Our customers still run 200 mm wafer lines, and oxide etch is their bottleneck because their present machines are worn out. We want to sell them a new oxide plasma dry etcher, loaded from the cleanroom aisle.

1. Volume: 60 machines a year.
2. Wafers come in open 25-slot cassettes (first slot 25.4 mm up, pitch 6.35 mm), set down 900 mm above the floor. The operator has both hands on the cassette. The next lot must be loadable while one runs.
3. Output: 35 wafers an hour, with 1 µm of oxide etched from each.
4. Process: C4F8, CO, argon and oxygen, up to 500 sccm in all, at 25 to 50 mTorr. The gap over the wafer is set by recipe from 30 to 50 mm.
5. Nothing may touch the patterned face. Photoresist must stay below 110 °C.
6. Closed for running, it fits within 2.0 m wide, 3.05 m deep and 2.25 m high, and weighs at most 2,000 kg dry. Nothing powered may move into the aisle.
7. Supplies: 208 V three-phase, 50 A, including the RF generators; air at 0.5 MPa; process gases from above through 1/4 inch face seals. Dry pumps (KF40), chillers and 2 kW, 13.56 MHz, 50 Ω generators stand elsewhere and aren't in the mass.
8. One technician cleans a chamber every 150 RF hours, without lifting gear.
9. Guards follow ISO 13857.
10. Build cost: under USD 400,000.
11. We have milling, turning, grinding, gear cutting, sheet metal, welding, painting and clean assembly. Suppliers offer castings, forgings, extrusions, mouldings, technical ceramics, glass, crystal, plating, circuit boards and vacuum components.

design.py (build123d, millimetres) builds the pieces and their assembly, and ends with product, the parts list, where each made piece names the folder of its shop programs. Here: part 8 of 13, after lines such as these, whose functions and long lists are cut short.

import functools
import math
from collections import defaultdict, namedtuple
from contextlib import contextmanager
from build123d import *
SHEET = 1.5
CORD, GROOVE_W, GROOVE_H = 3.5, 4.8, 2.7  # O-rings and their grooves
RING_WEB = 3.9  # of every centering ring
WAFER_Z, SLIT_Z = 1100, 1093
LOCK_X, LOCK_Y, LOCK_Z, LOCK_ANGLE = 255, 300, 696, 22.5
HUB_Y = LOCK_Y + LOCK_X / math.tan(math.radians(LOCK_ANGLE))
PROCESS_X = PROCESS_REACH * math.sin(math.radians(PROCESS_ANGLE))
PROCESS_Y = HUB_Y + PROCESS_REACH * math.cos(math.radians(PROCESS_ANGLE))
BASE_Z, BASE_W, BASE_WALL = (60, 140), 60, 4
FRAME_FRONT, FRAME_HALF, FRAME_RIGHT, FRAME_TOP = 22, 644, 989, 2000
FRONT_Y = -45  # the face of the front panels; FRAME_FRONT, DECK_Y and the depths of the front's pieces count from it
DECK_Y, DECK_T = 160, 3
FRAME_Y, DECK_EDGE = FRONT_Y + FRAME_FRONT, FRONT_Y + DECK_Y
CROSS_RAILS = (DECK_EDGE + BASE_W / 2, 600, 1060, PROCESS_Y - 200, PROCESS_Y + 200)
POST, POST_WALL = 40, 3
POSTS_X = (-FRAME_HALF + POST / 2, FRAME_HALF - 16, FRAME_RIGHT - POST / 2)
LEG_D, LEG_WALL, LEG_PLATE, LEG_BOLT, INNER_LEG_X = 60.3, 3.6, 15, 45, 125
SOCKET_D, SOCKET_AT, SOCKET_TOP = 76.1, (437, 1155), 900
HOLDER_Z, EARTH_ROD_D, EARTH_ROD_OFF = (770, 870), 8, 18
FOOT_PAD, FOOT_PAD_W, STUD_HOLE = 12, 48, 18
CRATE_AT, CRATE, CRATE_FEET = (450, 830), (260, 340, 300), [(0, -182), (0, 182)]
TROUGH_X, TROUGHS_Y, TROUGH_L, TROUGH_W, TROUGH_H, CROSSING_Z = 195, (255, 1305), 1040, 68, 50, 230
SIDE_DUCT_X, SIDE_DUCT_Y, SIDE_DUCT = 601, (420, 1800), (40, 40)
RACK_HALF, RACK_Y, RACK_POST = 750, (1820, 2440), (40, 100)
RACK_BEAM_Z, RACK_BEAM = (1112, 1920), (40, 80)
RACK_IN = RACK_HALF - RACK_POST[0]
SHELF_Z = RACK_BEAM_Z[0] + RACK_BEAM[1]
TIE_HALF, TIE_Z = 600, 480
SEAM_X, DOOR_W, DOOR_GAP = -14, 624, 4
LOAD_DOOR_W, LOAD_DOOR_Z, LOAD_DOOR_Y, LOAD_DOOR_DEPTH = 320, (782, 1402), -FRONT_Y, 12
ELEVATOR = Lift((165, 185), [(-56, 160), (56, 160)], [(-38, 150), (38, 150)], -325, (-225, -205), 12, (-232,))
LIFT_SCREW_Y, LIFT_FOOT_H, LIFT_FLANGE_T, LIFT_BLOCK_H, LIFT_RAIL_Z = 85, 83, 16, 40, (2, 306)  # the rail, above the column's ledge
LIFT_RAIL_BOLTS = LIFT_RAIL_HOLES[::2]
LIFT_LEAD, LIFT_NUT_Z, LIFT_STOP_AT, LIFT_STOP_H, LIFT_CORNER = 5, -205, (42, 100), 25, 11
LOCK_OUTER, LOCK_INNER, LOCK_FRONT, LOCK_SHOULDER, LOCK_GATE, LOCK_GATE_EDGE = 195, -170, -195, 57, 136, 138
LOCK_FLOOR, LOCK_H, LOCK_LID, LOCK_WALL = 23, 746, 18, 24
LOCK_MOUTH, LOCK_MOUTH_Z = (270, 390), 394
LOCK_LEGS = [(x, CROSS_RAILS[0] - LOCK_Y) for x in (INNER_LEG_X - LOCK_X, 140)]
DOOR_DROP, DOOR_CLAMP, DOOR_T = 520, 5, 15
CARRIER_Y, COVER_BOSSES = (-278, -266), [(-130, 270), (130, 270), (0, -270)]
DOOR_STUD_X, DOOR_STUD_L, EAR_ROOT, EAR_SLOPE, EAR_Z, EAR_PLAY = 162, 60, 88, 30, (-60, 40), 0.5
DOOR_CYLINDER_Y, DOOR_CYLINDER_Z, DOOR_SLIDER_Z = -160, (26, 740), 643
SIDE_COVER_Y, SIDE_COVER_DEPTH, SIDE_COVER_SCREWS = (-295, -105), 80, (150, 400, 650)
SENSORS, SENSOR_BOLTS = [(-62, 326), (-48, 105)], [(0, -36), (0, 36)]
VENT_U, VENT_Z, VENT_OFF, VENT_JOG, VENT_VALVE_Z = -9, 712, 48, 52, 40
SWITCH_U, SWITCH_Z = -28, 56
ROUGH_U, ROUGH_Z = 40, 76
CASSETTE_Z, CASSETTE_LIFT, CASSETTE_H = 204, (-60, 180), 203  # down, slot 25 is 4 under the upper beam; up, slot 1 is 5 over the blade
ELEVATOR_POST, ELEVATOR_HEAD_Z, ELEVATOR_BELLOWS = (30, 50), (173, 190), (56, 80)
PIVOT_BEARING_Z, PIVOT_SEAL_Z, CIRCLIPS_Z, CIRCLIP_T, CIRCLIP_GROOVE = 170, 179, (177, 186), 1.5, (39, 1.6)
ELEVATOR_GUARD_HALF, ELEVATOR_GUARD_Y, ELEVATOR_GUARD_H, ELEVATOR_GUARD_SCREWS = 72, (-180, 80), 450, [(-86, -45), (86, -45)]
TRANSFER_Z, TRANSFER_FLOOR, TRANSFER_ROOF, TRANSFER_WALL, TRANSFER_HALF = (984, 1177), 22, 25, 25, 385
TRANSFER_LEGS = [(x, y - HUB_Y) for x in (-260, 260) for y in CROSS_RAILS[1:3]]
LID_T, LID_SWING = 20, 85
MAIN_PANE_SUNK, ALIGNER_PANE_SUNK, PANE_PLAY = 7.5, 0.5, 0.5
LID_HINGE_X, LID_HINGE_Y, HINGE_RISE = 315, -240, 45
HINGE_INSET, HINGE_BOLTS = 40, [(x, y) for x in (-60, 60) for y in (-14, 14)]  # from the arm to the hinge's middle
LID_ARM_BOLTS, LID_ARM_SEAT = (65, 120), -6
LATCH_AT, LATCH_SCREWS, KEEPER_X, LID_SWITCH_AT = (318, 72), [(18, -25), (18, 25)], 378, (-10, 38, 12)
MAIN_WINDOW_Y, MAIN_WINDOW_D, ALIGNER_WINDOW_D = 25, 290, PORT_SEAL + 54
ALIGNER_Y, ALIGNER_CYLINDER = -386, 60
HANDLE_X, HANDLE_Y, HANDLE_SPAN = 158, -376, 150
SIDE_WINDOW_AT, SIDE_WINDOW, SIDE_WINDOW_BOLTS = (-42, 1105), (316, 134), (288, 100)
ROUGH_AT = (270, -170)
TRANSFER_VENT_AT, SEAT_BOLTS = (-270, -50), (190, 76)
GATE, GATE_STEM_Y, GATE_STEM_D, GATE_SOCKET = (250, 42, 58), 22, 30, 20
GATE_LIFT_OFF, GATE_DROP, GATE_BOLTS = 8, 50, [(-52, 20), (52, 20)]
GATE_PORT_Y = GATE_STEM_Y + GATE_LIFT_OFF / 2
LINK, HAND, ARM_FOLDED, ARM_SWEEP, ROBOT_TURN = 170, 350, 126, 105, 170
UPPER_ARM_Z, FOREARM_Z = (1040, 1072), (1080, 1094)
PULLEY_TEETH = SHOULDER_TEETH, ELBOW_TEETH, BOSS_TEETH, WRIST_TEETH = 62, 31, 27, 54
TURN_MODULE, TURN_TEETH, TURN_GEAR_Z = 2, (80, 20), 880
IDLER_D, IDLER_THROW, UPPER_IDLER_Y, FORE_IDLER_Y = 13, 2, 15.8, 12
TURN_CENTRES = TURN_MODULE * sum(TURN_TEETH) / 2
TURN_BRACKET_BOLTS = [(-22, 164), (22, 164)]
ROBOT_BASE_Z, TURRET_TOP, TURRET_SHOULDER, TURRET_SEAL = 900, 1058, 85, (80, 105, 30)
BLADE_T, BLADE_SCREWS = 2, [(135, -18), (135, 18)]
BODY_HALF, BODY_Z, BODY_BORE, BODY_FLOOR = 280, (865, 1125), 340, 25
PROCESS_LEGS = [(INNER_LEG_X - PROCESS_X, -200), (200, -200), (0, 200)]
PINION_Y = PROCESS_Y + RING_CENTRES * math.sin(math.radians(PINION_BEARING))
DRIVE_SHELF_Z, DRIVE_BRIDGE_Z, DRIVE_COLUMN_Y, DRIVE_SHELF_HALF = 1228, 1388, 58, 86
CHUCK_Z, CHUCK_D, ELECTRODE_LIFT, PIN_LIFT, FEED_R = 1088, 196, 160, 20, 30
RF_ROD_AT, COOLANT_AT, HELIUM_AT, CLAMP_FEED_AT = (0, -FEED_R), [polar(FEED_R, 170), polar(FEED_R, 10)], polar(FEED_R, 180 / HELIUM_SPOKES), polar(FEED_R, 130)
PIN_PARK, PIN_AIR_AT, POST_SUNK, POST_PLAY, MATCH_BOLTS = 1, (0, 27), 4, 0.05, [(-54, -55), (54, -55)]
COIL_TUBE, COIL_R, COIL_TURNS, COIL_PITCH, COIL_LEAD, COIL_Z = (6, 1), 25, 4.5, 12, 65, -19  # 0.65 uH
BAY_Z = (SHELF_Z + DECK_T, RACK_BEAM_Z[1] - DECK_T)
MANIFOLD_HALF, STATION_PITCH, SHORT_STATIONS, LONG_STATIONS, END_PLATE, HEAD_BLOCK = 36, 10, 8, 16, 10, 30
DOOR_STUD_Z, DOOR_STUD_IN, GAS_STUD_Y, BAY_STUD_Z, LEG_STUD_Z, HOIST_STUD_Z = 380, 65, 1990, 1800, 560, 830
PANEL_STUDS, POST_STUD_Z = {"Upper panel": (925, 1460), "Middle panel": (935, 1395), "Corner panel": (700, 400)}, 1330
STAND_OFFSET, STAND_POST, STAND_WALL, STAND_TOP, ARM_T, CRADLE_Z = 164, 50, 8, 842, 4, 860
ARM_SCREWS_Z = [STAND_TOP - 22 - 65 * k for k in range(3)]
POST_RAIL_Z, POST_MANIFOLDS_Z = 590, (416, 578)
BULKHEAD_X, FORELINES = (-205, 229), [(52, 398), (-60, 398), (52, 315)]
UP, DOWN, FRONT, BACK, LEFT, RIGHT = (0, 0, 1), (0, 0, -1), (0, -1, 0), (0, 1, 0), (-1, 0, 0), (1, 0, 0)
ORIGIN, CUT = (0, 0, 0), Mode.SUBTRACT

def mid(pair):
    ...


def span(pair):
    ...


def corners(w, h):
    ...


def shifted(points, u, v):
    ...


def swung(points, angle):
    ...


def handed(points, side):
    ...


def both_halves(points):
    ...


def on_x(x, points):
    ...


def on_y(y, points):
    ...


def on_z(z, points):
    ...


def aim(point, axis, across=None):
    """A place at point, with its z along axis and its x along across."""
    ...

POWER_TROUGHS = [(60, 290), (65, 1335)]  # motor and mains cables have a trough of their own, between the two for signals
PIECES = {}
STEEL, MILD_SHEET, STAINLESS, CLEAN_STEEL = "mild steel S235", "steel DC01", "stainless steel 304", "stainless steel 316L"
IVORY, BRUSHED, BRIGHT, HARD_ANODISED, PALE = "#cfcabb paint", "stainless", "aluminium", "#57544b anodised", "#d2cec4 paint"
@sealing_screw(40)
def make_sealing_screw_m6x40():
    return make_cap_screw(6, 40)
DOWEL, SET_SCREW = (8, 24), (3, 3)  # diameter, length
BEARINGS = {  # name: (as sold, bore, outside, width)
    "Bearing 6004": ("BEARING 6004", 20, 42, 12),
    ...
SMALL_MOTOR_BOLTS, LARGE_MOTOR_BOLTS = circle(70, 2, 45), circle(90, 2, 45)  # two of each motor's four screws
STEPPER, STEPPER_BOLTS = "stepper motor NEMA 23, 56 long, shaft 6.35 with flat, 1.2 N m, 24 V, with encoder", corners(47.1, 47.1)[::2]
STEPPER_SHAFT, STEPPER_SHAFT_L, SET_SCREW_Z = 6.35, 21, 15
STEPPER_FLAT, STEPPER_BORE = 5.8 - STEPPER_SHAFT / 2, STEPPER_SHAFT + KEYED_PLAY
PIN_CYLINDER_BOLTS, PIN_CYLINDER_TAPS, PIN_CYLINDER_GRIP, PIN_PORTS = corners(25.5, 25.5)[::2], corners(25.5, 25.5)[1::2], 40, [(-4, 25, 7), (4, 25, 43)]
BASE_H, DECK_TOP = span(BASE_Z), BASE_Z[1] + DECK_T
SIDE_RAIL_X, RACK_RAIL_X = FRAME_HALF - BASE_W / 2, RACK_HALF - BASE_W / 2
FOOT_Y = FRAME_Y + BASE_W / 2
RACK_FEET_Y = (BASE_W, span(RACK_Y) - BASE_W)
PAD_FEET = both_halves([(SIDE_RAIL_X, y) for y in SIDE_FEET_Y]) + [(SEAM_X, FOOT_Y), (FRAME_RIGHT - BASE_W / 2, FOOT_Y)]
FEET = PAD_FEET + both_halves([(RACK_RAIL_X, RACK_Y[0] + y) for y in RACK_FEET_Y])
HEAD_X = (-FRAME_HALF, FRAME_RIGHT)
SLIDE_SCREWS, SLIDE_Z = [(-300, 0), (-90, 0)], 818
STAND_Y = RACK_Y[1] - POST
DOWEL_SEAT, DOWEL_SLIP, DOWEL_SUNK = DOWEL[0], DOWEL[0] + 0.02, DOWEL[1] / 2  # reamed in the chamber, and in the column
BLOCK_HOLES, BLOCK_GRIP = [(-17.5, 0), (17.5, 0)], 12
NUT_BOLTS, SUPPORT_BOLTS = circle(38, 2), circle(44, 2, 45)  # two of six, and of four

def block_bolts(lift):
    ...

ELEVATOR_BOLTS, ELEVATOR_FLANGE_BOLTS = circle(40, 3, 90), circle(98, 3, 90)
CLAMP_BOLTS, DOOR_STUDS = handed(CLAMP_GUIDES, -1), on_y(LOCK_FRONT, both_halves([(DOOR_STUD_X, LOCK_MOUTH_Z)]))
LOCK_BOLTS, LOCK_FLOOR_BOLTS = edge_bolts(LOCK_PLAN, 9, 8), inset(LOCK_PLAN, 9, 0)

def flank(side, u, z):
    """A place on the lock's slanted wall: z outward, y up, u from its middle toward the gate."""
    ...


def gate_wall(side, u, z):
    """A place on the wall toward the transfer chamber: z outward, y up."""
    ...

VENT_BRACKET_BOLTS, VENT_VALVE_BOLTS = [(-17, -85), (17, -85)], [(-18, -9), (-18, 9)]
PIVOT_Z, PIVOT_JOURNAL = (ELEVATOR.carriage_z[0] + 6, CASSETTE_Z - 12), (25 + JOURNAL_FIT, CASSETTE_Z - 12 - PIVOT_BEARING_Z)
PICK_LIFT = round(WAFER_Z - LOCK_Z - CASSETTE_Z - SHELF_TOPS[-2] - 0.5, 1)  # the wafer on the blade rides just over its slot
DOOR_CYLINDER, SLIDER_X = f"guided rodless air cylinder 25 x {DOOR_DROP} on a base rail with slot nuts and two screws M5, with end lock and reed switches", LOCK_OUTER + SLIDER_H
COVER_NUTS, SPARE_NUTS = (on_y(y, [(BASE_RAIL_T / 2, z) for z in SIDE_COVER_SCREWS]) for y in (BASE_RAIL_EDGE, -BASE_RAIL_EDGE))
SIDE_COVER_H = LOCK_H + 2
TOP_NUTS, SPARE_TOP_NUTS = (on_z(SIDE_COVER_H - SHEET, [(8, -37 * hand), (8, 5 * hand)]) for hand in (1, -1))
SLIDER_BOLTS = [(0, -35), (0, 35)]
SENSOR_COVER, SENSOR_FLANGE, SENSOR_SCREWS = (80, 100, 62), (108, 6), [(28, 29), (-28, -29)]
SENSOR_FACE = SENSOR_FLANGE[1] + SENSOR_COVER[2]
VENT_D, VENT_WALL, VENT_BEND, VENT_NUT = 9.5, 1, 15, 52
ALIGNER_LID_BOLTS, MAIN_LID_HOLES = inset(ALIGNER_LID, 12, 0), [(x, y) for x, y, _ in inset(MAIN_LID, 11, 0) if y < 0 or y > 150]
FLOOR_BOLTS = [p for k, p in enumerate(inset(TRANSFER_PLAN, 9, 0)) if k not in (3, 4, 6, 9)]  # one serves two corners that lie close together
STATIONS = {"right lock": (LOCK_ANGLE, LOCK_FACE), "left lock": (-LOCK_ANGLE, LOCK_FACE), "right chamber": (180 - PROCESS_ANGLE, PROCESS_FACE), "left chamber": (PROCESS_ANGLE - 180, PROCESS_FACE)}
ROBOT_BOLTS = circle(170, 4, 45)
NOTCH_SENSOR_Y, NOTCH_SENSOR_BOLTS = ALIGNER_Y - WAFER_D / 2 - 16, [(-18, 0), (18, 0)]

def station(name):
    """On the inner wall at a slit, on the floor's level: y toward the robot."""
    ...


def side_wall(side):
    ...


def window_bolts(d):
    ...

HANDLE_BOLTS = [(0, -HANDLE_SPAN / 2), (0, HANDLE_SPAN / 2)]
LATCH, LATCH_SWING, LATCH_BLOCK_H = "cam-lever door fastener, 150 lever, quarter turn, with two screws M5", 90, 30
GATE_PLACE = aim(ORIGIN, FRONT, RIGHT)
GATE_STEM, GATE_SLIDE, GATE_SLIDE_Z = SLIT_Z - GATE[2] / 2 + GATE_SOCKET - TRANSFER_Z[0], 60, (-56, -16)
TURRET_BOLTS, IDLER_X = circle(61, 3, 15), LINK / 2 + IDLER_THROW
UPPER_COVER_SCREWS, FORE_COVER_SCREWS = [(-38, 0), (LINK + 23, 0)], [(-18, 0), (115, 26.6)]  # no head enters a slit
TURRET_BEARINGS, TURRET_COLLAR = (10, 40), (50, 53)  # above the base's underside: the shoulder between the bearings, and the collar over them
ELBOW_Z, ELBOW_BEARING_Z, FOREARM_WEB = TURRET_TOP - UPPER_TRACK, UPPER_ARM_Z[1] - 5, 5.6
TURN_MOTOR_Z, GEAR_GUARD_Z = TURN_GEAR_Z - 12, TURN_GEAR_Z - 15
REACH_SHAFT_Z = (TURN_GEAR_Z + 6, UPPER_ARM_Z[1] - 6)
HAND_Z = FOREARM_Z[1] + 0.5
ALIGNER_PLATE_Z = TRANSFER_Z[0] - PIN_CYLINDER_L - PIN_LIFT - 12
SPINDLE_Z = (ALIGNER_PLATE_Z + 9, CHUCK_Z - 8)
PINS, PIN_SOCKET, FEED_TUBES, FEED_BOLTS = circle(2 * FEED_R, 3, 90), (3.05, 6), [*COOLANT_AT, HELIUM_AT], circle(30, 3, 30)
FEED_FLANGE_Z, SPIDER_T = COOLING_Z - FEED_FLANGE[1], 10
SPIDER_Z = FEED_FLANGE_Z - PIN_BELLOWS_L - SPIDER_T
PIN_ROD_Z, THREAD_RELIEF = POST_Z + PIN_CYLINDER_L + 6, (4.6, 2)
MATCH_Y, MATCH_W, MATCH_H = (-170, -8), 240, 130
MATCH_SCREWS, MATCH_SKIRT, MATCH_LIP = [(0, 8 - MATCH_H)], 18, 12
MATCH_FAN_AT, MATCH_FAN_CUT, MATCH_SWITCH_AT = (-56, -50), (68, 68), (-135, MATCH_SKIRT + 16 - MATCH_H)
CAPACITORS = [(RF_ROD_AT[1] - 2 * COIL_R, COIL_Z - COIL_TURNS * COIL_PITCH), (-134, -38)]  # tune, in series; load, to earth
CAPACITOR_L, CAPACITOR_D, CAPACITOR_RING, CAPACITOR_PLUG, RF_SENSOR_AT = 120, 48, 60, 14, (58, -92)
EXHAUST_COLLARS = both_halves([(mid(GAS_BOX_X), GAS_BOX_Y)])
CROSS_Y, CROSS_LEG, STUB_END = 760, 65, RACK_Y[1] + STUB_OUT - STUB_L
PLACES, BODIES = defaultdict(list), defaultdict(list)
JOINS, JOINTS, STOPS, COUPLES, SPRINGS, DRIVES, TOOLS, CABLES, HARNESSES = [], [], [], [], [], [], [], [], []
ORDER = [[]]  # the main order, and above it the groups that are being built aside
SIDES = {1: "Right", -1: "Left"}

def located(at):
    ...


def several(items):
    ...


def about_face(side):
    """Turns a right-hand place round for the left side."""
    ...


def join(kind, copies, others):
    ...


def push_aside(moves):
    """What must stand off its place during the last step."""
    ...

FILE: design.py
class Site:
    """A datum on one body. Pieces are fitted from it in the order in which the machine goes together."""

    def __init__(self, place=Location(), body="frame"):
        self.place, self.body = place, body

    def __mul__(self, at):
        return Site(self.place * located(at), self.body)

    def point(self, at=ORIGIN):
        return [round(v, 3) for v in (self.place * Pos(*at)).position]

    def way(self, along):
        return [round(v, 6) for v in (self.place * Pos(*along)).position - self.place.position]

    def copy(self, name, at):
        PLACES[name].append(self.place * located(at))
        BODIES[self.body].append(f"{name}-{len(PLACES[name])}")
        return BODIES[self.body][-1]

    def step(self, copies, way, travel):
        """way: where the copies come from, or a list of straight moves outward."""
        if isinstance(way, list):
            ORDER[-1].append({"put": copies, "path": [self.way(move) for move in way]})
        else:
            ORDER[-1].append({"put": copies, "from": self.way(way), "travel": travel})

    def put(self, name, at=ORIGIN, way=UP, travel=60, **joins):
        """One step: a copy at each place. Each further word is a kind of join, with the copies that it goes to."""
        copies = [self.copy(name, place) for place in several(at)]
        self.step(list(copies), way, travel)
        for kind, others in joins.items():
            join(kind, copies, others)
        return copies if isinstance(at, list) else copies[0]

    def also(self, name, at=ORIGIN, **joins):
        """A further part of the unit that was put last."""
        copy = self.copy(name, at)
        ORDER[-1][-1]["put"].append(copy)
        for kind, others in joins.items():
            join(kind, copy, others)
        return copy

    def swing_in(self, at, axis, angle):
        """What was put last ends its way in with a swing."""
        ORDER[-1][-1]["turn"] = {"at": self.point(at), "axis": self.way(axis), "angle": angle}

    @contextmanager
    def group(self, name, way=UP, travel=60):
        ORDER.append([])
        yield
        steps = ORDER.pop()
        ORDER[-1].append({"group": name, "steps": steps})
        self.step([f"@{name}"], way, travel)

    def screws(self, d, length, points, way=UP, head="Cap", singly=False, side=None, outward=0, clear=1):
        """way: where the heads look. Screws that stand round something go in singly. With little room over the head
        they come from a side, or from so far outward along x, with their tips so far clear of the work."""
        name = f"{head} screw M{d}x{length}"
        PIECES.setdefault(name, {"bought": f"{'ISO4762' if head == 'Cap' else 'ISO7380'} M{d}x{length}", "material": STAINLESS, "finish": BRUSHED})
        for lot in [[p] for p in points] if singly or side or outward else [points]:
            moves = [move for move in (outward and (outward * math.copysign(1, lot[0][0]), 0, 0), side) if move]
            self.put(name, [aim(p, way) for p in lot], [tuple(Vector(way) * (length + clear)), *moves] if moves else way, length + clear + 3)

    def buttons(self, d, length, points, way=UP):
        self.screws(d, length, points, way, "Button")

    def joint(self, name, kind, at, axis, travel=None, **words):
        """The same datum on a new body of this name."""
        JOINTS.append({"name": name, "type": kind, "on": self.body, "moves": name, "at": self.point(at), "axis": self.way(axis), **words})
        if travel:
            JOINTS[-1]["range"] = list(travel) if isinstance(travel, tuple) else [0, travel]
        return Site(self.place, name)

    def entry(self):
        return next(joint for joint in JOINTS if joint["name"] == self.body)

    def stops(self, low, high):
        STOPS.extend({"joint": self.body, "at": at, "between": pair} for at, pair in zip(self.entry()["range"], (low, high)))

    def drive(self, by, rated, peak, speed, **words):
        DRIVES.append({"joint": self.body, "by": by, "rated": rated, "peak": peak, "speed": speed, **words})

    def follows(self, driver, between, **words):
        COUPLES.append({"follows": self.body, "drive": driver.body, "between": between, **words})

    def anchor(self, at, way):
        return [self.body, self.point(at), self.way(way)]


def fit_bearing(outer, inner, name, at, way=UP, travel=60):
    """Its two rings, each on its own body; the two sites share one datum."""
    for ring in ("outer", "inner"):
        PIECES[f"{name} {ring}"] = {"bought": BEARINGS[name][0], "material": "bearing steel", "finish": "ground steel"}
    return outer.put(f"{name} outer", at, way, travel), inner.also(f"{name} inner", at)


def fit_motor(fixed, rotor, name, at, turn=0, plug=0):
    """A flange motor on the face z = 0 of a place, with its shaft along z. turn, plug: how far its shaft and its case are turned."""
    place = located(at)
    screw, length, flange, bolts = {"Stepper": (4, 10, 5, STEPPER_BOLTS), "Magnet motor": (6, 25, 13, LARGE_MOTOR_BOLTS)}.get(name, (5, 16, 6, SMALL_MOTOR_BOLTS))
    motor = [(fixed * place).put(name, Rot(0, 0, plug), DOWN), (rotor * place).also(f"{name} shaft", Rot(0, 0, turn))]
    (fixed * place).screws(screw, length, on_z(-flange, bolts), DOWN, outward=60)
    return motor


def fit_set_screw(rotor):
    """On the flat of a stepper whose flange lies on z = 0."""
    rotor.put("Set screw", aim((STEPPER_FLAT + SET_SCREW[1], 0, SET_SCREW_Z), RIGHT), RIGHT, 30)


def fit_on_port(port, name, *parts):
    """A unit on a KF16 port, over its centering ring."""
    port.put("Centering ring KF16")
    face = port * (0, 0, RING_WEB)
    unit = face.put(name)
    for part in parts:
        face.also(part)
    return unit


def fit_on_flange(flange, owner, name, at, *parts, wing=0, cramped=True):
    """A unit on a KF16 flange, with ring and clamp; where it is cramped, the open clamp comes from its wing's side."""
    flange.put("Centering ring KF16", travel=20)
    face, clamp = flange * (0, 0, RING_WEB), flange * (0, 0, RING_WEB / 2) * Rot(0, 0, wing)
    unit = face.put(name, at, travel=20)
    for part in parts:
        face.also(part, at)
    for half, opening in (("Flange clamp", 24), ("Flange clamp jaw", -24)):
        clamp.put(half, way=[(0, opening, 0), (70, 0, 0) if cramped else (0, 2 * opening, 0)], clamp=[owner, unit])
    return unit


def inner_post(side):
    """On the floor, under the face of an inner pump post that looks to the machine's middle: y outward."""
    return Pos(side * (PROCESS_X - STAND_OFFSET - STAND_POST / 2), STAND_Y - MANIFOLD_HALF - 3, 0) * Rot(0, 0, 90 * side)


STUDS = {}


def earth_stud(site, name, on, at, way, travel=25):
    STUDS[name] = site.put("Earth stud", aim(at, way), way, travel, weld=on)


def build_frame(base):
    rails = base * (0, 0, mid(BASE_Z))
    halves = [Pos(0, mid(RACK_Y), 0) * about_face(side) for side in SIDES]
    sills = rails.put("Rack sill", [half * Pos(-RACK_HALF, (span(RACK_Y) - BASE_W) / 2, 0) for half in halves[::-1]])
    ends = [half * Pos(RACK_RAIL_X, -span(RACK_Y) / 2, 0) for half in halves]
    rack_rails = rails.put("Rack rail", ends, travel=100, weld=sills)
    sides = rails.put("Side rail", [(side * SIDE_RAIL_X, FRAME_Y, 0) for side in SIDES], travel=100, weld=sills[0])
    front, *cross = rails.put("Cross rail", [(BASE_W - FRAME_HALF, y, 0) for y in CROSS_RAILS], travel=100, weld=sides)
    stub = rails.put("Centre stub", (SEAM_X, FRAME_Y, 0), travel=100, weld=front)
    wing = rails.put("Wing rail", (FRAME_HALF, FOOT_Y, 0), travel=100, weld=sides[0])
    for at, rail in zip(PAD_FEET, [sides[0], sides[0], sides[1], sides[1], stub, wing]):
        base.put("Foot pad", (*at, BASE_Z[0] - FOOT_PAD), DOWN, weld=rail)
    for end, rail in zip(ends, rack_rails):
        base.put("Foot pad", [end * Pos(0, y, BASE_Z[0] - FOOT_PAD) for y in RACK_FEET_Y], DOWN, weld=rail)
    base.put("Levelling foot", on_z(0, FEET), DOWN, 80)
    deck = base.put("Deck", (0, DECK_EDGE, BASE_Z[1]), weld=[*sides, front, *cross])
    base.put("Cable trough", [(side * TROUGH_X, y, DECK_TOP) for side in SIDES for y in TROUGHS_Y] + on_z(DECK_TOP, POWER_TROUGHS), weld=deck)

    posts = [base.put("Front post", (x, FRAME_Y + POST / 2, BASE_Z[1]), weld=rail) for x, rail in zip(POSTS_X, (sides[1], sides[0], wing))]
    base.put("Front head", (HEAD_X[0], FRAME_Y + POST / 2, FRAME_TOP - POST / 2), weld=posts)
    base.put("Mullion", (SEAM_X, FRAME_Y + POST / 2, BASE_Z[1]), weld=stub)
    for name, points, top in (("Lock leg", both_halves(shifted(LOCK_LEGS, LOCK_X, LOCK_Y)), LOCK_Z),
                              ("Transfer leg", shifted(TRANSFER_LEGS, 0, HUB_Y), TRANSFER_Z[0]),
                              ("Process leg", both_halves(shifted(PROCESS_LEGS, PROCESS_X, PROCESS_Y)), BODY_Z[0])):
        for tube, plate in zip(base.put(name, on_z(DECK_TOP, points), weld=deck), base.put("Leg plate", on_z(top - LEG_PLATE, points))):
            join("weld", plate, tube)
    sockets = both_halves([SOCKET_AT])
    for tube, cap in zip(base.put("Hoist post", on_z(DECK_TOP, sockets), weld=deck), base.put("Hoist post cap", on_z(SOCKET_TOP - DECK_T, sockets))):
        join("weld", cap, tube)
    holder = base.put("Stick holder", (SOCKET_AT[0], SOCKET_AT[1] - SOCKET_D / 2, HOLDER_Z[0]), FRONT, weld="Hoist post-1")
    column = base.put("Drive column", (0, PINION_Y + DRIVE_COLUMN_Y, DECK_TOP), weld=deck)
    base.put("Drive column cap", (0, PINION_Y + DRIVE_COLUMN_Y, DRIVE_BRIDGE_Z - 12), weld=column)
    header = base * (FORELINES[2][0], CROSS_Y, FORELINES[2][1])
    header.put("Roughing cross", weld=header.put("Roughing pipe", aim((0, CROSS_LEG, 0), BACK), weld=column))

    levels = [z + RACK_BEAM[1] / 2 for z in RACK_BEAM_Z]
    uprights = []
    for side, rail in zip(SIDES, rack_rails):
        x = side * (RACK_HALF - RACK_POST[0] / 2)
        uprights.append(base.put("Rack post", [Pos(x, 0, BASE_Z[1]) * half * Pos(0, (span(RACK_Y) - RACK_POST[1]) / 2, 0) for half in halves[::-1]], weld=rail))
        base.put("Rack side beam", (x, RACK_Y[0] + RACK_POST[1], levels[0]), (side, 0, 0), weld=uprights[-1])
        base.put("Rack top beam", (x, RACK_Y[0], levels[1]), (side, 0, 0), weld=uprights[-1])
    beams = [base.put("Rack beam", [(-RACK_IN, y - way[1] * RACK_BEAM[0] / 2, z) for z in levels], way, weld=list(pair)) for y, way, pair in zip(RACK_Y, (FRONT, BACK), zip(*uprights))]
    base.put("Rack shelf", (0, mid(RACK_Y), SHELF_Z), BACK, 700, weld=[pair[0] for pair in beams])
    roof = base.put("Rack roof", (0, mid(RACK_Y), BAY_Z[1]), BACK, 700, weld=[pair[1] for pair in beams])
    base.put("Exhaust collar", on_z(RACK_BEAM_Z[1], EXHAUST_COLLARS), travel=100, weld=roof)
    stands = [(side * PROCESS_X + hand * STAND_OFFSET, hand) for side in SIDES for hand in SIDES]
    posts = base.put("Pump post", [(x, STAND_Y - STAND_POST / 2, BASE_Z[1]) for x, _ in stands], BACK, 150, weld=sills[1])
    for side, post in zip(SIDES, posts[1:3]):
        (base * inner_post(side)).put("DIN rail", (0, 0, POST_RAIL_Z), [(0, 10, 0), (side * 200, 0, 0)], weld=post)
    base.put("Rack tie", (-TIE_HALF, RACK_Y[1] - POST / 2, TIE_Z), BACK, weld=posts)
    earth_stud(base, "lids", beams[0][0], (0, RACK_Y[0], levels[0]), FRONT)
    earth_stud(base, "panels", "Front post-3", (POSTS_X[2] - POST / 2, FRAME_Y + POST / 2, POST_STUD_Z), LEFT)
    for n, (side, hand) in enumerate(SIDES.items(), 1):
        inward, (x, y) = (-side, 0, 0), shifted(LOCK_LEGS, LOCK_X, LOCK_Y)[0]
        earth_stud(base, f"{hand} front post", f"Front post-{3 - n}", (POSTS_X[2 - n] - side * POST / 2, FRAME_Y + POST / 2, DOOR_STUD_Z), inward)
        earth_stud(base, f"{hand} hoist post", f"Hoist post-{n}", (side * (SOCKET_AT[0] - SOCKET_D / 2), SOCKET_AT[1], HOIST_STUD_Z), inward)
        earth_stud(base, f"{hand} lock leg", nearest("Lock leg", side * x, y), (side * (x - LEG_D / 2), y, LEG_STUD_Z), inward)

    for x, hand in stands:
        base.put(f"{SIDES[hand]} pump arm", (x, STAND_Y, SLIDE_Z), BACK, 420)
    base.screws(8, 30, [(x, STAND_Y + ARM_T, z) for x, _ in stands for z in ARM_SCREWS_Z], BACK)
    base.put("Side duct", [(side * SIDE_DUCT_X, SIDE_DUCT_Y[0], DECK_TOP) for side in SIDES], glue=deck)
    base.put("Earthing stick", (SOCKET_AT[0], SOCKET_AT[1] - SOCKET_D / 2 - EARTH_ROD_OFF, HOLDER_Z[1]), travel=140, rests=holder)
    for side, name in zip(SIDES, ("Servo crate", "Control crate")):
        base.put(name, (side * CRATE_AT[0], CRATE_AT[1], DECK_TOP))


def bolt_down(module, legs, z, **access):
    module.screws(10, 30, on_z(z - LEG_PLATE, shifted(legs, 0, LEG_BOLT)), DOWN, **access)


def build_lift(fixed, moving, lift, column_name, carriage_name, plug=0):
    """Column, guide, carriage, ball screw and motor. Rail and carriage are tightened in a jig that holds the post's seat true to the dowel holes."""
    ledge, seat, front = lift.ledge, lift.ledge - LIFT_FOOT_H, lift.column_y[0]
    axis = fixed * (0, LIFT_SCREW_Y, 0)
    rotor = axis.joint(f"{moving.body} screw", "hinge", ORIGIN, DOWN)
    upright = fixed.put(column_name)
    fixed.put("Lift rail", (0, front, ledge), FRONT)
    runners = [moving.also("Lift block", (0, front, z)) for z in lift.blocks_z]
    lowest, *others = on_y(front - 13, shifted(LIFT_RAIL_BOLTS, 0, ledge))
    fixed.screws(6, 25, others, FRONT)
    fixed.screws(6, 25, [lowest], FRONT)
    push_aside({runner: [0, 0, 100] for runner in runners})
    axis.put("Screw support", (0, 0, ledge))
    sleeve = rotor.also("Screw support sleeve", (0, 0, ledge))
    angle = moving.put(carriage_name, (0, 0, lift.carriage_z[1]), [(0, 0, 20), (0, -100, 0)])
    moving.screws(6, 25, on_y(front - LIFT_BLOCK_H - BLOCK_GRIP, block_bolts(lift)), FRONT, clear=lift.leg_t - BLOCK_GRIP + 1)
    stop = moving.put("Lift stop", (*LIFT_STOP_AT, lift.carriage_z[1]))
    screw = rotor.put("Ball screw", (0, 0, ledge + 12), UP, 330, press=sleeve)  # the support's lock nut draws its bearings against the screw's shoulder
    nut = moving.also("Ball nut", aim((0, LIFT_SCREW_Y, LIFT_NUT_Z), DOWN, RIGHT))
    moving.screws(5, 16, on_z(LIFT_NUT_Z + 6, shifted(NUT_BOLTS, 0, LIFT_SCREW_Y)), clear=11)
    coupling = rotor.put("Coupling", (0, 0, seat + 13), DOWN, 80, clamp=screw)
    motor = fit_motor(axis, rotor, "Lift motor", (0, 0, seat), plug=plug)
    join("clamp", coupling, motor[1])
    rotor.follows(moving, [screw, nut], ratio=360 / LIFT_LEAD, unit=True)
    moving.drive(motor, 1400, 4200, 100, brake=True)  # 1.27 N m on a lead of 5, at 90%; the air pushes an electrode up with 1,090 N, a cassette with 370
    return [angle, upright], stop


def bellows_spring(lower, upper, copy, lo, hi):
    SPRINGS.append({"copy": copy, "from": [lower.body, lower.point((0, 0, lo))], "to": [upper.body, upper.point((0, 0, hi))]})


def build_elevator(lock, side, floor):
    name = f"{SIDES[side].lower()} cassette"
    lift = lock.joint(f"{name} lift", "slide", ORIGIN, UP, CASSETTE_LIFT)
    pivot = lift.joint(f"{name} pivot", "hinge", ORIGIN, (0, 0, side), LOCK_ANGLE)
    lock.put("Port seal", (0, 0, LOCK_FLOOR))
    with lock.group(f"{name} post", UP, 280):
        post = lift.put("Elevator post", (0, 0, ELEVATOR.carriage_z[1]))
        bellows = lift.put("Elevator bellows", (0, 0, LOCK_FLOOR + 12), DOWN, 420, weld=post)
        lock.put("Elevator flange", (0, 0, LOCK_FLOOR), DOWN, 280)
        sleeve = lift.put("Elevator sleeve", (0, 0, ELEVATOR.carriage_z[1]), DOWN, 400)
    bellows_spring(lock, lift, bellows, LOCK_FLOOR + 12, ELEVATOR_HEAD_Z[0])
    lock.screws(5, 25, on_z(5, ELEVATOR_FLANGE_BOLTS), DOWN)
    lock.put("Dowel", on_z(-DOWEL_SUNK, swung(ELEVATOR.dowels, 180)), DOWN, press=floor)
    with lock.group(f"{name} drive", DOWN, 250):
        low, stop = build_lift(lock * Rot(0, 0, 180), lift * Rot(0, 0, 180), ELEVATOR, "Lift column", "Cassette carriage", -90 * side)
    join("rests", sleeve, low[0])
    lift.stops(low, [stop, floor])
    lock.screws(10, 30, on_z(-LIFT_FLANGE_T, swung(ELEVATOR.bolts, 180)), DOWN)
    lift.screws(4, 20, on_z(ELEVATOR.carriage_z[0] + 9, ELEVATOR_BOLTS), DOWN)
    motor = fit_motor(lift, pivot, "Gearmotor", (0, 0, ELEVATOR.carriage_z[0]))
    pivot.drive(motor, 12, 30, 30)
    lock.put("Elevator guard", (0, ELEVATOR_GUARD_Y[1], 0), BACK, span(ELEVATOR_GUARD_Y))
    lock.screws(5, 12, on_z(-SHEET, ELEVATOR_GUARD_SCREWS), DOWN)
    with lock.group(f"{name} shaft", UP, 450):
        shaft = pivot.put("Pivot shaft", (0, 0, PIVOT_Z[0]))
        outer, inner = fit_bearing(lift, pivot, "Bearing 6805", (0, 0, PIVOT_BEARING_Z))
    join("press", inner, shaft)
    join("press", outer, post)
    lift.put("Circlip", (0, 0, CIRCLIPS_Z[0]), snap=post)
    lift.put("Pivot seal", (0, 0, PIVOT_SEAL_Z), press=post)
    lift.put("Circlip", (0, 0, CIRCLIPS_Z[1]), snap=post)
    table = pivot.put("Cassette table", (0, 0, CASSETTE_Z))
    pivot.screws(5, 12, [(0, 0, CASSETTE_Z - 5)])
    pivot.put("Cassette", (0, 0, CASSETTE_Z), rests=table)
    TOOLS.append({"on": table, "at": lock.point((0, 0, CASSETTE_Z)), "payload_kg": 2.5})


def build_load_door(lock, side, body):
    name = f"{SIDES[side].lower()} door"
    drop = lock.joint(name, "slide", (side * SLIDER_X, DOOR_CYLINDER_Y, DOOR_SLIDER_Z), DOWN, DOOR_DROP, after={f"{name} clamp": DOOR_CLAMP})
    clamp = drop.joint(f"{name} clamp", "slide", (0, LOCK_FRONT, LOCK_MOUTH_Z), FRONT, DOOR_CLAMP)
    out, wall = (side, 0, 0), Pos(side * LOCK_OUTER, DOOR_CYLINDER_Y, 0) * about_face(side)
    cylinder = [lock.put("Door cylinder", wall, out), drop.also("Door cylinder slider", wall * Pos(0, 0, DOOR_SLIDER_Z))]
    carrier, face = drop * (0, 0, LOCK_MOUTH_Z), aim((0, LOCK_FRONT, LOCK_MOUTH_Z), BACK, LEFT)
    lock.put("Door stud", [aim(p, FRONT) for p in DOOR_STUDS], FRONT)
    with lock.group(name, [(0, 0.1 - EAR_PLAY, 0), (0, 0, -EAR_Z[1] - 15), (0, -120, 0)]):
        plate = clamp.put("Vacuum door", face)
        clamp.put("Door seal", face, BACK, snap=plate)
        seat = face * Pos(0, 0, CARRIER_Y[1] - LOCK_FRONT)
        pusher = [drop.put("Clamp cylinder", seat, FRONT), clamp.also("Clamp cylinder rod", seat)]
        carrier.put(f"{SIDES[side]} door carrier", (0, CARRIER_Y[0], 0), FRONT)
        carrier.screws(8, 30, on_y(CARRIER_Y[0], handed(CLAMP_BOLTS, -1)), FRONT)
        with lock.group(f"{name} skin", FRONT):
            skin = drop.put("Load door", (0, FRONT_Y + LOAD_DOOR_Y - LOCK_Y, LOAD_DOOR_Z[0] - LOCK_Z))
            carrier.put("Door boss", [aim(p, FRONT) for p in on_y(CARRIER_Y[0], COVER_BOSSES)], BACK, weld=skin)
        carrier.screws(5, 25, on_y(CARRIER_Y[1], COVER_BOSSES), BACK)
    drop.screws(5, 25, on_x(side * (SLIDER_X + span(CARRIER_Y)), shifted(SLIDER_BOLTS, DOOR_CYLINDER_Y, DOOR_SLIDER_Z)), out)
    drop.stops(cylinder, cylinder)
    clamp.stops([plate, body], pusher)
    drop.drive(cylinder, 245, 340, 250, brake=True)  # bore 25 at 0.5 and 0.7 MPa; the brake is a lock at the upper end, and throttles let the door sink from elsewhere
    clamp.drive(pusher, 1550, 2180, 20)

    lock.put(f"{SIDES[side]} drive cover", Pos(side * (LOCK_OUTER + SIDE_COVER_DEPTH), 0, 0) * Rot(0, 0, 90 * side), out, 100)
    lock.buttons(4, 8, [(side * (LOCK_OUTER + x), SIDE_COVER_Y[1], z) for x, _, z in COVER_NUTS], BACK)
    lock.screws(4, 10, handed(on_z(SIDE_COVER_H, shifted(TOP_NUTS, LOCK_OUTER, DOOR_CYLINDER_Y)), side))


def build_lock_fittings(lock, side):
    for y, z in SENSORS:
        wall = lock * aim((side * LOCK_OUTER, y, z), (side, 0, 0), BACK)
        wall.put("Wafer counter")
        wall.put("Sensor cover", Pos(0, 0, SENSOR_FACE) * Rot(-90, 0, 0), travel=90)
        wall.buttons(3, 8, on_z(SENSOR_FACE, SENSOR_SCREWS))
    lock.put("Beam receiver", [aim(p, (-side, 0, 0)) for p in on_x(side * LOCK_INNER, SENSORS)], (-side, 0, 0), 30)
    vent, foot = lock * flank(side, VENT_U, VENT_Z), lock * flank(side, VENT_U + VENT_JOG, VENT_VALVE_Z) * about_face(side)
    vent.put("Vent bracket")
    vent.screws(5, 12, on_z(2, VENT_BRACKET_BOLTS))
    elbow = fit_on_port(vent, "Vent elbow")
    valve = foot.put("Vent valve")
    vent.put("Vent pipe", aim((0, -VENT_NUT, VENT_OFF), BACK, (side, 0, 0)), weld=[elbow, valve])
    (lock * flank(side, SWITCH_U, SWITCH_Z)).put("Lock gauge")
    (lock * gate_wall(side, ROUGH_U, ROUGH_Z)).put("Roughing valve")

def build_lock(base, side):
    lock, hand = base * (side * LOCK_X, LOCK_Y, LOCK_Z), SIDES[side]
    turned_over = Location() if side > 0 else Pos(0, 0, CORD - 2 * GROOVE_H) * Rot(0, 180, 0)
    with lock.group(f"{hand.lower()} lock", FRONT, 700):
        floor = lock.put(f"{hand} lock floor")
        build_elevator(lock, side, floor)
        lock.put("Lock seal", Pos(0, 0, LOCK_FLOOR) * turned_over, travel=420)
        body = lock.put(f"{hand} lock body", (0, 0, LOCK_FLOOR), travel=420)
        lock.screws(5, 25, on_z(11, handed(LOCK_FLOOR_BOLTS, side)), DOWN)
        lock.put("Lock seal", Pos(0, 0, LOCK_H) * turned_over)
        lock.put("Lock lid", Pos(0, 0, LOCK_H) if side > 0 else Pos(0, 0, LOCK_H + LOCK_LID) * Rot(0, 180, 0))
        lock.screws(5, 25, on_z(LOCK_H + LOCK_LID - 6, handed(LOCK_BOLTS, side)))
        build_load_door(lock, side, body)
        build_lock_fittings(lock, side)
    bolt_down(lock, handed(LOCK_LEGS, side), 0, outward=50, side=(0, -300, 0))


def build_transfer_shell(hub):
    bottom, inside = TRANSFER_Z[0], TRANSFER_Z[0] + TRANSFER_FLOOR
    with hub.group("transfer chamber", UP, 1400):
        hub.put("Transfer floor", (0, 0, bottom))
        build_robot(hub)
        build_aligner(hub * (0, ALIGNER_Y, 0))
        hub.put("Floor seal", (0, 0, inside), travel=200)
        hub.put("Transfer body", (0, 0, inside), travel=200)
        hub.screws(6, 25, on_z(bottom + 9, FLOOR_BOLTS), DOWN)
        for name in STATIONS:
            fit_gate_cylinder(hub, name)
            (hub * station(name)).put("Slit seal", aim((0, -TRANSFER_WALL, SLIT_Z), FRONT, RIGHT), FRONT)
        for side in SIDES:
            wall = hub * side_wall(side)
            wall.put("Side window seal")
            wall.put("Side window")
            wall.put("Side window frame", (0, 0, 15))
            wall.screws(8, 30, on_z(18, corners(*SIDE_WINDOW_BOLTS)))
        (hub * aim((*ROUGH_AT, bottom), DOWN, RIGHT)).put("Roughing valve")
        (hub * aim((-ROUGH_AT[0], ROUGH_AT[1], bottom), DOWN, RIGHT)).put("Lock gauge")
        hub.put("Transfer vent valve", aim((*TRANSFER_VENT_AT, bottom), DOWN, LEFT), DOWN)
    bolt_down(hub, TRANSFER_LEGS, bottom, singly=True)


def build_robot(hub):
    floor = TRANSFER_Z[0]
    turret = hub.joint("robot turn", "hinge", (0, 0, floor), UP, (-ROBOT_TURN, ROBOT_TURN))
    shoulder = turret.joint("robot reach", "hinge", (0, 0, floor), DOWN, ARM_SWEEP, after={"robot turn": LOCK_ANGLE, "right lock gate clamp": GATE_LIFT_OFF, "right lock gate": GATE_DROP, "right cassette pivot": LOCK_ANGLE, "right cassette lift": PICK_LIFT})
    arm = shoulder * Rot(0, 0, ARM_FOLDED - 90)
    elbow = (arm * (LINK, 0, 0)).joint("robot elbow", "hinge", (0, 0, FOREARM_Z[0]), DOWN, (-2 * ARM_SWEEP, 0))
    forearm = elbow * Rot(0, 0, -2 * ARM_FOLDED)
    wrist = (forearm * (LINK, 0, 0)).joint("robot wrist", "hinge", (0, 0, HAND_Z), DOWN, ARM_SWEEP)
    hand = wrist * Rot(0, 0, ARM_FOLDED)
    with hub.group("robot drive", DOWN, 120):
        housing = hub.put("Robot base", (0, 0, ROBOT_BASE_Z))
        rings = [fit_bearing(hub, turret, "Turret bearing", (0, 0, ROBOT_BASE_Z + z), way) for z, way in ((0, DOWN), (TURRET_BEARINGS[1], UP))]
        sleeve = turret.put("Turret", (0, 0, ROBOT_BASE_Z), travel=100, press=[inner for _, inner in rings])
        hub.put("Turret seal", (0, 0, floor - TURRET_SEAL[2]), travel=120, press=housing)
        hub.put("Port seal", (0, 0, floor), travel=90)
        join("press", [outer for outer, _ in rings], housing)
        rings = [fit_bearing(turret, shoulder, "Bearing 6004", (0, 0, z), way) for z, way in ((ROBOT_BASE_Z + 30, DOWN), (TURRET_TOP - 32, UP))]
        join("press", [outer for outer, _ in rings], sleeve)
        shaft = arm.put("Reach shaft", (0, 0, REACH_SHAFT_Z[0]), DOWN, 200, press=[inner for _, inner in rings])
        turret.put("Reach seal", (0, 0, TURRET_TOP - 19.5), press=sleeve)  # both bearings are on its air side
        wheel = turret.put("Turn gear", (0, 0, TURN_GEAR_Z), DOWN)
        turret.screws(5, 25, on_z(TURN_GEAR_Z + 6, TURRET_BOLTS), DOWN)
        motor = fit_motor(turret, shoulder, "Gearmotor", (0, 0, TURN_GEAR_Z), ARM_FOLDED - 90)
    shoulder.drive(motor, 12, 30, 120)
    hub.screws(6, 25, on_z(floor - 14, ROBOT_BOLTS), DOWN, singly=True)

    seat = hub * (0, TURN_CENTRES, 0)
    rotor = seat.joint("turn pinion", "hinge", (0, 0, TURN_GEAR_Z), UP)
    with hub.group("turn drive", DOWN, 320):
        seat.put("Turn bracket", (0, 0, TURN_MOTOR_Z))
        motor = fit_motor(seat, rotor, "Gearmotor", (0, 0, TURN_MOTOR_Z), 180 / TURN_TEETH[1])
        pinion = rotor.put("Turn pinion", Pos(0, 0, TURN_GEAR_Z) * Rot(0, 0, 180 / TURN_TEETH[1]), travel=120, press=motor[1])
    hub.put("Gear guard", (0, 0, GEAR_GUARD_Z), DOWN, 320)
    hub.screws(6, 25, on_z(floor - 14 - SHEET, TURN_BRACKET_BOLTS), DOWN)
    rotor.follows(turret, [pinion, wheel], ratio=-TURN_TEETH[0] / TURN_TEETH[1])
    turret.drive(motor, 45, 110, 120)

    with hub.group("robot arm"):
        upper = arm.put("Upper arm", (0, 0, UPPER_ARM_Z[0]))
        outer, inner = fit_bearing(arm * (LINK, 0, 0), elbow, "Elbow bearing", (0, 0, ELBOW_BEARING_Z))
        join("press", outer, upper)
        pulley = forearm.put("Elbow pulley", (0, 0, ELBOW_Z), DOWN, press=inner)
        arm.put("Belt idler", (IDLER_X, UPPER_IDLER_Y, TURRET_TOP), DOWN)
        elbow.follows(shoulder, [pulley, sleeve], ratio=-SHOULDER_TEETH / ELBOW_TEETH, planet=True, belt=arm.put("Upper arm belt", (0, 0, ELBOW_Z + 0.5), DOWN))
        arm.put("Upper arm cover", (0, 0, UPPER_ARM_Z[0]), DOWN)
        arm.buttons(3, 8, on_z(UPPER_ARM_Z[0] - 1, UPPER_COVER_SCREWS), DOWN)
        with hub.group("robot forearm"):
            fore = forearm.put("Forearm", (0, 0, FOREARM_Z[0]))
            outer, inner = fit_bearing(forearm * (LINK, 0, 0), wrist, "Wrist bearing", (0, 0, FOREARM_Z[1] - 5))
            join("press", outer, fore)
            pulley = hand.put("Wrist pulley", (0, 0, FOREARM_Z[0] + 1), DOWN, press=inner)
            forearm.put("Belt idler", (IDLER_X, FORE_IDLER_Y, FOREARM_Z[1] - FOREARM_WEB), DOWN)
            wrist.follows(elbow, [pulley, upper], ratio=-BOSS_TEETH / WRIST_TEETH, planet=True, belt=forearm.put("Forearm belt", (0, 0, FOREARM_Z[0] + 1.5), DOWN))
            forearm.put("Forearm cover", (0, 0, FOREARM_Z[0]), DOWN)
            forearm.buttons(3, 8, on_z(FOREARM_Z[0] - 1, FORE_COVER_SCREWS), DOWN)
        forearm.buttons(4, 8, [(0, 0, FOREARM_Z[1])])
    arm.buttons(5, 8, [(0, 0, UPPER_ARM_Z[1])])
    hand.put("Hand", (0, 0, HAND_Z))
    hand.buttons(5, 8, [(0, 0, HAND_Z + 6)])
    blade = hand.put("Blade", (0, 0, WAFER_Z - BLADE_T))
    hand.buttons(3, 5, on_z(WAFER_Z, BLADE_SCREWS))
    hand.put("Wafer", (HAND, 0, WAFER_Z), rests=blade)
    TOOLS.append({"on": blade, "at": hand.point((HAND, 0, WAFER_Z)), "payload_kg": 0.1})


def build_aligner(site):
    floor = TRANSFER_Z[0]
    lift = site.joint("aligner lift", "slide", (0, 0, floor), UP, PIN_LIFT)
    spin = lift.joint("aligner spin", "hinge", (0, 0, floor), UP)
    site.put("Aligner gland", (0, 0, floor), DOWN)
    foot = aim((0, ALIGNER_CYLINDER, floor), DOWN, RIGHT)
    cylinder = [site.put("Pin cylinder", foot, DOWN), lift.also("Pin cylinder rod", foot * Pos(0, 0, PIN_LIFT))]
    (site * foot).screws(5, 50, on_z(PIN_CYLINDER_GRIP, PIN_CYLINDER_BOLTS))
    with site.group("aligner drive", DOWN, 180):
        lift.put("Aligner plate", (0, 0, ALIGNER_PLATE_Z))
        motor = fit_motor(lift, spin, "Stepper", (0, 0, ALIGNER_PLATE_Z))
        spin.put("Aligner spindle", (0, 0, SPINDLE_Z[0]))
        fit_set_screw(spin * (0, 0, ALIGNER_PLATE_Z))
    lift.screws(6, 25, [(0, ALIGNER_CYLINDER, ALIGNER_PLATE_Z)], DOWN)
    spin.put("Aligner chuck", (0, 0, CHUCK_Z))
    spin.buttons(4, 8, [(0, 0, CHUCK_Z - 6)])
    sensor = site * (0, NOTCH_SENSOR_Y - ALIGNER_Y, floor + TRANSFER_FLOOR)
    sensor.put("Notch sensor")
    lift.stops(cylinder, cylinder)
    lift.drive(cylinder, 115, 160, 40)
    spin.drive(motor, 0.8, 1.2, 360)


def fit_gate_cylinder(hub, name):
    foot = hub * station(name) * (0, GATE_PORT_Y, TRANSFER_Z[0])
    drop = foot.joint(f"{name} gate", "slide", ORIGIN, DOWN, GATE_DROP, after={f"{name} gate clamp": GATE_LIFT_OFF})
    clamp = drop.joint(f"{name} gate clamp", "slide", (0, 0, mid(GATE_SLIDE_Z)), BACK, GATE_LIFT_OFF)
    case, slide, rod = foot.put("Gate cylinder", way=DOWN, travel=120), drop.also("Gate cylinder slide"), clamp.also("Gate cylinder rod", (0, -GATE_LIFT_OFF / 2, 0))
    drop.stops([case, slide], [case, slide])
    drop.drive([case, slide], 980, 1370, 80)  # at 0.5 and 0.7 MPa
    clamp.drive([slide, rod], 2700, 3800, 25)


def build_gate(hub, name):
    """Four screws draw the lock or process chamber to the transfer chamber. They pass the gate by, so their heads are sealed."""
    slit = hub * station(name) * (0, 0, SLIT_Z)
    moving = Site(slit.place, f"{name} gate clamp")
    actuator = BODIES[f"{name} gate"] + BODIES[moving.body]
    lowered = {copy: [0, 0, -GATE_DROP] for copy in actuator}
    slit.screws(6, 40 if "lock" in name else 55, on_y(0, corners(*SEAT_BOLTS)), BACK, "Sealing", side=(0, 0, 200), outward=-65, clear=20)
    with slit.group(f"{name} gate", [(0, 30, 0), (0, 0, 200)]):
        gate = moving.put("Gate")
        (moving * GATE_PLACE).put("Gate seal", snap=gate)
    push_aside(lowered)
    moving.screws(6, 25, [(0, GATE_STEM_Y, 0)], clear=GATE[2] / 2)
    moving.stops([gate, "Transfer body-1"], actuator)


def fit_lid_hinges(fixed, lid, half_span, arm_name, bolts, heads, shut):
    """Both sites lie on the hinge line, with the lid toward +y. A lid that opens less than the hinges' own stop allows ends on its arms' heels."""
    for side in SIDES:
        seat, out = Pos(side * half_span, 0, 0), (side, 0, 0)
        hinge = [fixed.put("Lid hinge", seat * Pos(-side * HINGE_INSET, 0, 0)), lid.also("Lid hinge shaft", seat * Rot(0, 90 - 90 * side, 0))]
        arm = lid.put(arm_name, seat, [(side * 45, 0, 0), (0, 0, 150)])
        (lid * seat).screws(8, 30, [(0, y, heads) for y in bolts])
        (lid * seat).put("Hinge nut", aim((side * 10, 0, 0), out), out, 25)
    lid.entry()["holds_by"] = hinge
    lid.stops(shut, hinge if lid.entry()["range"][1] == LID_SWING else [arm, hinge[0]])


def fit_window(lid, name, d, sunk):
    lid.put("Port seal" if d == ALIGNER_WINDOW_D else f"{name} window seal", (0, 0, -sunk))
    lid.put(f"{name} window", (0, 0, -sunk))
    lid.put(f"{name} window ring")
    lid.screws(5, 16, on_z(9, window_bolts(d)), clear=10)


def build_transfer_lids(hub):
    top = hub * (0, 0, TRANSFER_Z[1])
    top.put("Aligner lid seal")
    top.put("Aligner lid")
    top.screws(6, 25, on_z(LID_T - 7, ALIGNER_LID_BOLTS))
    fit_window(top * (0, ALIGNER_Y, LID_T), "Aligner", ALIGNER_WINDOW_D, ALIGNER_PANE_SUNK)
    top.put("Lid handle", [(side * HANDLE_X, HANDLE_Y, LID_T) for side in SIDES])
    top.screws(5, 25, on_z(LID_T + 16, both_halves(shifted(HANDLE_BOLTS, HANDLE_X, HANDLE_Y))))

    line = (0, LID_HINGE_Y, HINGE_RISE)
    lid = top.joint("transfer lid", "hinge", line, RIGHT, LID_SWING, after={"lid latch": LATCH_SWING})
    top.put("Transfer lid seal", rests="Transfer body-1")
    plate = lid.put("Transfer lid")
    fit_window(lid * (0, MAIN_WINDOW_Y, LID_T), "Transfer", MAIN_WINDOW_D, MAIN_PANE_SUNK)
    fit_lid_hinges(top * line, lid * line, LID_HINGE_X, "Transfer lid arm", LID_ARM_BOLTS, LID_ARM_SEAT, [plate, "Transfer body-1"])
    foot = lid * (*LATCH_AT, LID_T)
    lever = foot.joint("lid latch", "hinge", ORIGIN, UP, LATCH_SWING, holds_by="hand")
    latch = [foot.put("Latch base"), lever.also("Latch lever")]
    lever.stops(latch, latch)
    keeper = top * (KEEPER_X, LATCH_AT[1], 0)
    with keeper.group("latch block", RIGHT):
        keeper.put("Latch block")
        keeper.put("Lid switch", LID_SWITCH_AT, BACK)
    keeper.put("Latch keeper", (0, 0, LATCH_BLOCK_H))


def build_match(roof):
    inward = [(-12, 0, 0), (0, 0, -MATCH_H)]
    case = roof.put("Match case", Rot(-90, 0, 0), DOWN)
    roof.screws(5, 12, on_z(-2, MATCH_BOLTS), DOWN)
    tune, _ = roof.put("Vacuum capacitor", [aim(p, LEFT, DOWN) for p in on_x(MATCH_W / 2 - 2, CAPACITORS)], inward)
    roof.screws(5, 12, on_x(MATCH_W / 2, CAPACITORS), RIGHT)
    roof.put("Match coil", (5 - COIL_LEAD, RF_ROD_AT[1] - COIL_R, COIL_Z), inward, solder=tune)
    roof.screws(4, 10, [(*RF_ROD_AT, COIL_Z - COIL_TUBE[0] / 2 - 10)], DOWN)
    roof.put("RF sensor", on_y(MATCH_Y[0] + 2, [RF_SENSOR_AT]), [(0, 22, 0), (0, 0, -MATCH_H)], press=case)
    roof.put("Match fan", aim((-MATCH_W / 2, *MATCH_FAN_AT), LEFT, BACK), LEFT, 20, snap=case)
    roof.put("Lid switch", aim((-MATCH_W / 2, *MATCH_SWITCH_AT), FRONT, UP), LEFT, 20)
    roof.put("Match cover", (0, 0, -MATCH_H), DOWN)
    for y, way in zip(MATCH_Y, (FRONT, BACK)):
        roof.buttons(4, 8, on_y(y + 2 * way[1], MATCH_SCREWS), way)


def build_pin_lifter(lift, pins):
    """Spider, bellows and flange are welded and leak-tested as one, and screwed under the cooling plate."""
    foot = SPIDER_Z + SPIDER_T
    with lift.group(f"{pins.body} lifter", DOWN, 480):
        spider = pins.put("Pin spider", (0, 0, SPIDER_Z))
        for bellows, at in zip(pins.put("Pin bellows", on_z(foot, PINS), weld=spider), on_z(0, PINS)):
            bellows_spring(pins * at, lift * at, bellows, foot, FEED_FLANGE_Z)
        lift.put("Feed flange", (0, 0, FEED_FLANGE_Z))
        pins.put("Pin rod", (0, 0, PIN_ROD_Z), DOWN)
    lift.screws(4, 10, on_z(FEED_FLANGE_Z + 2, FEED_BOLTS), DOWN)
    return spider
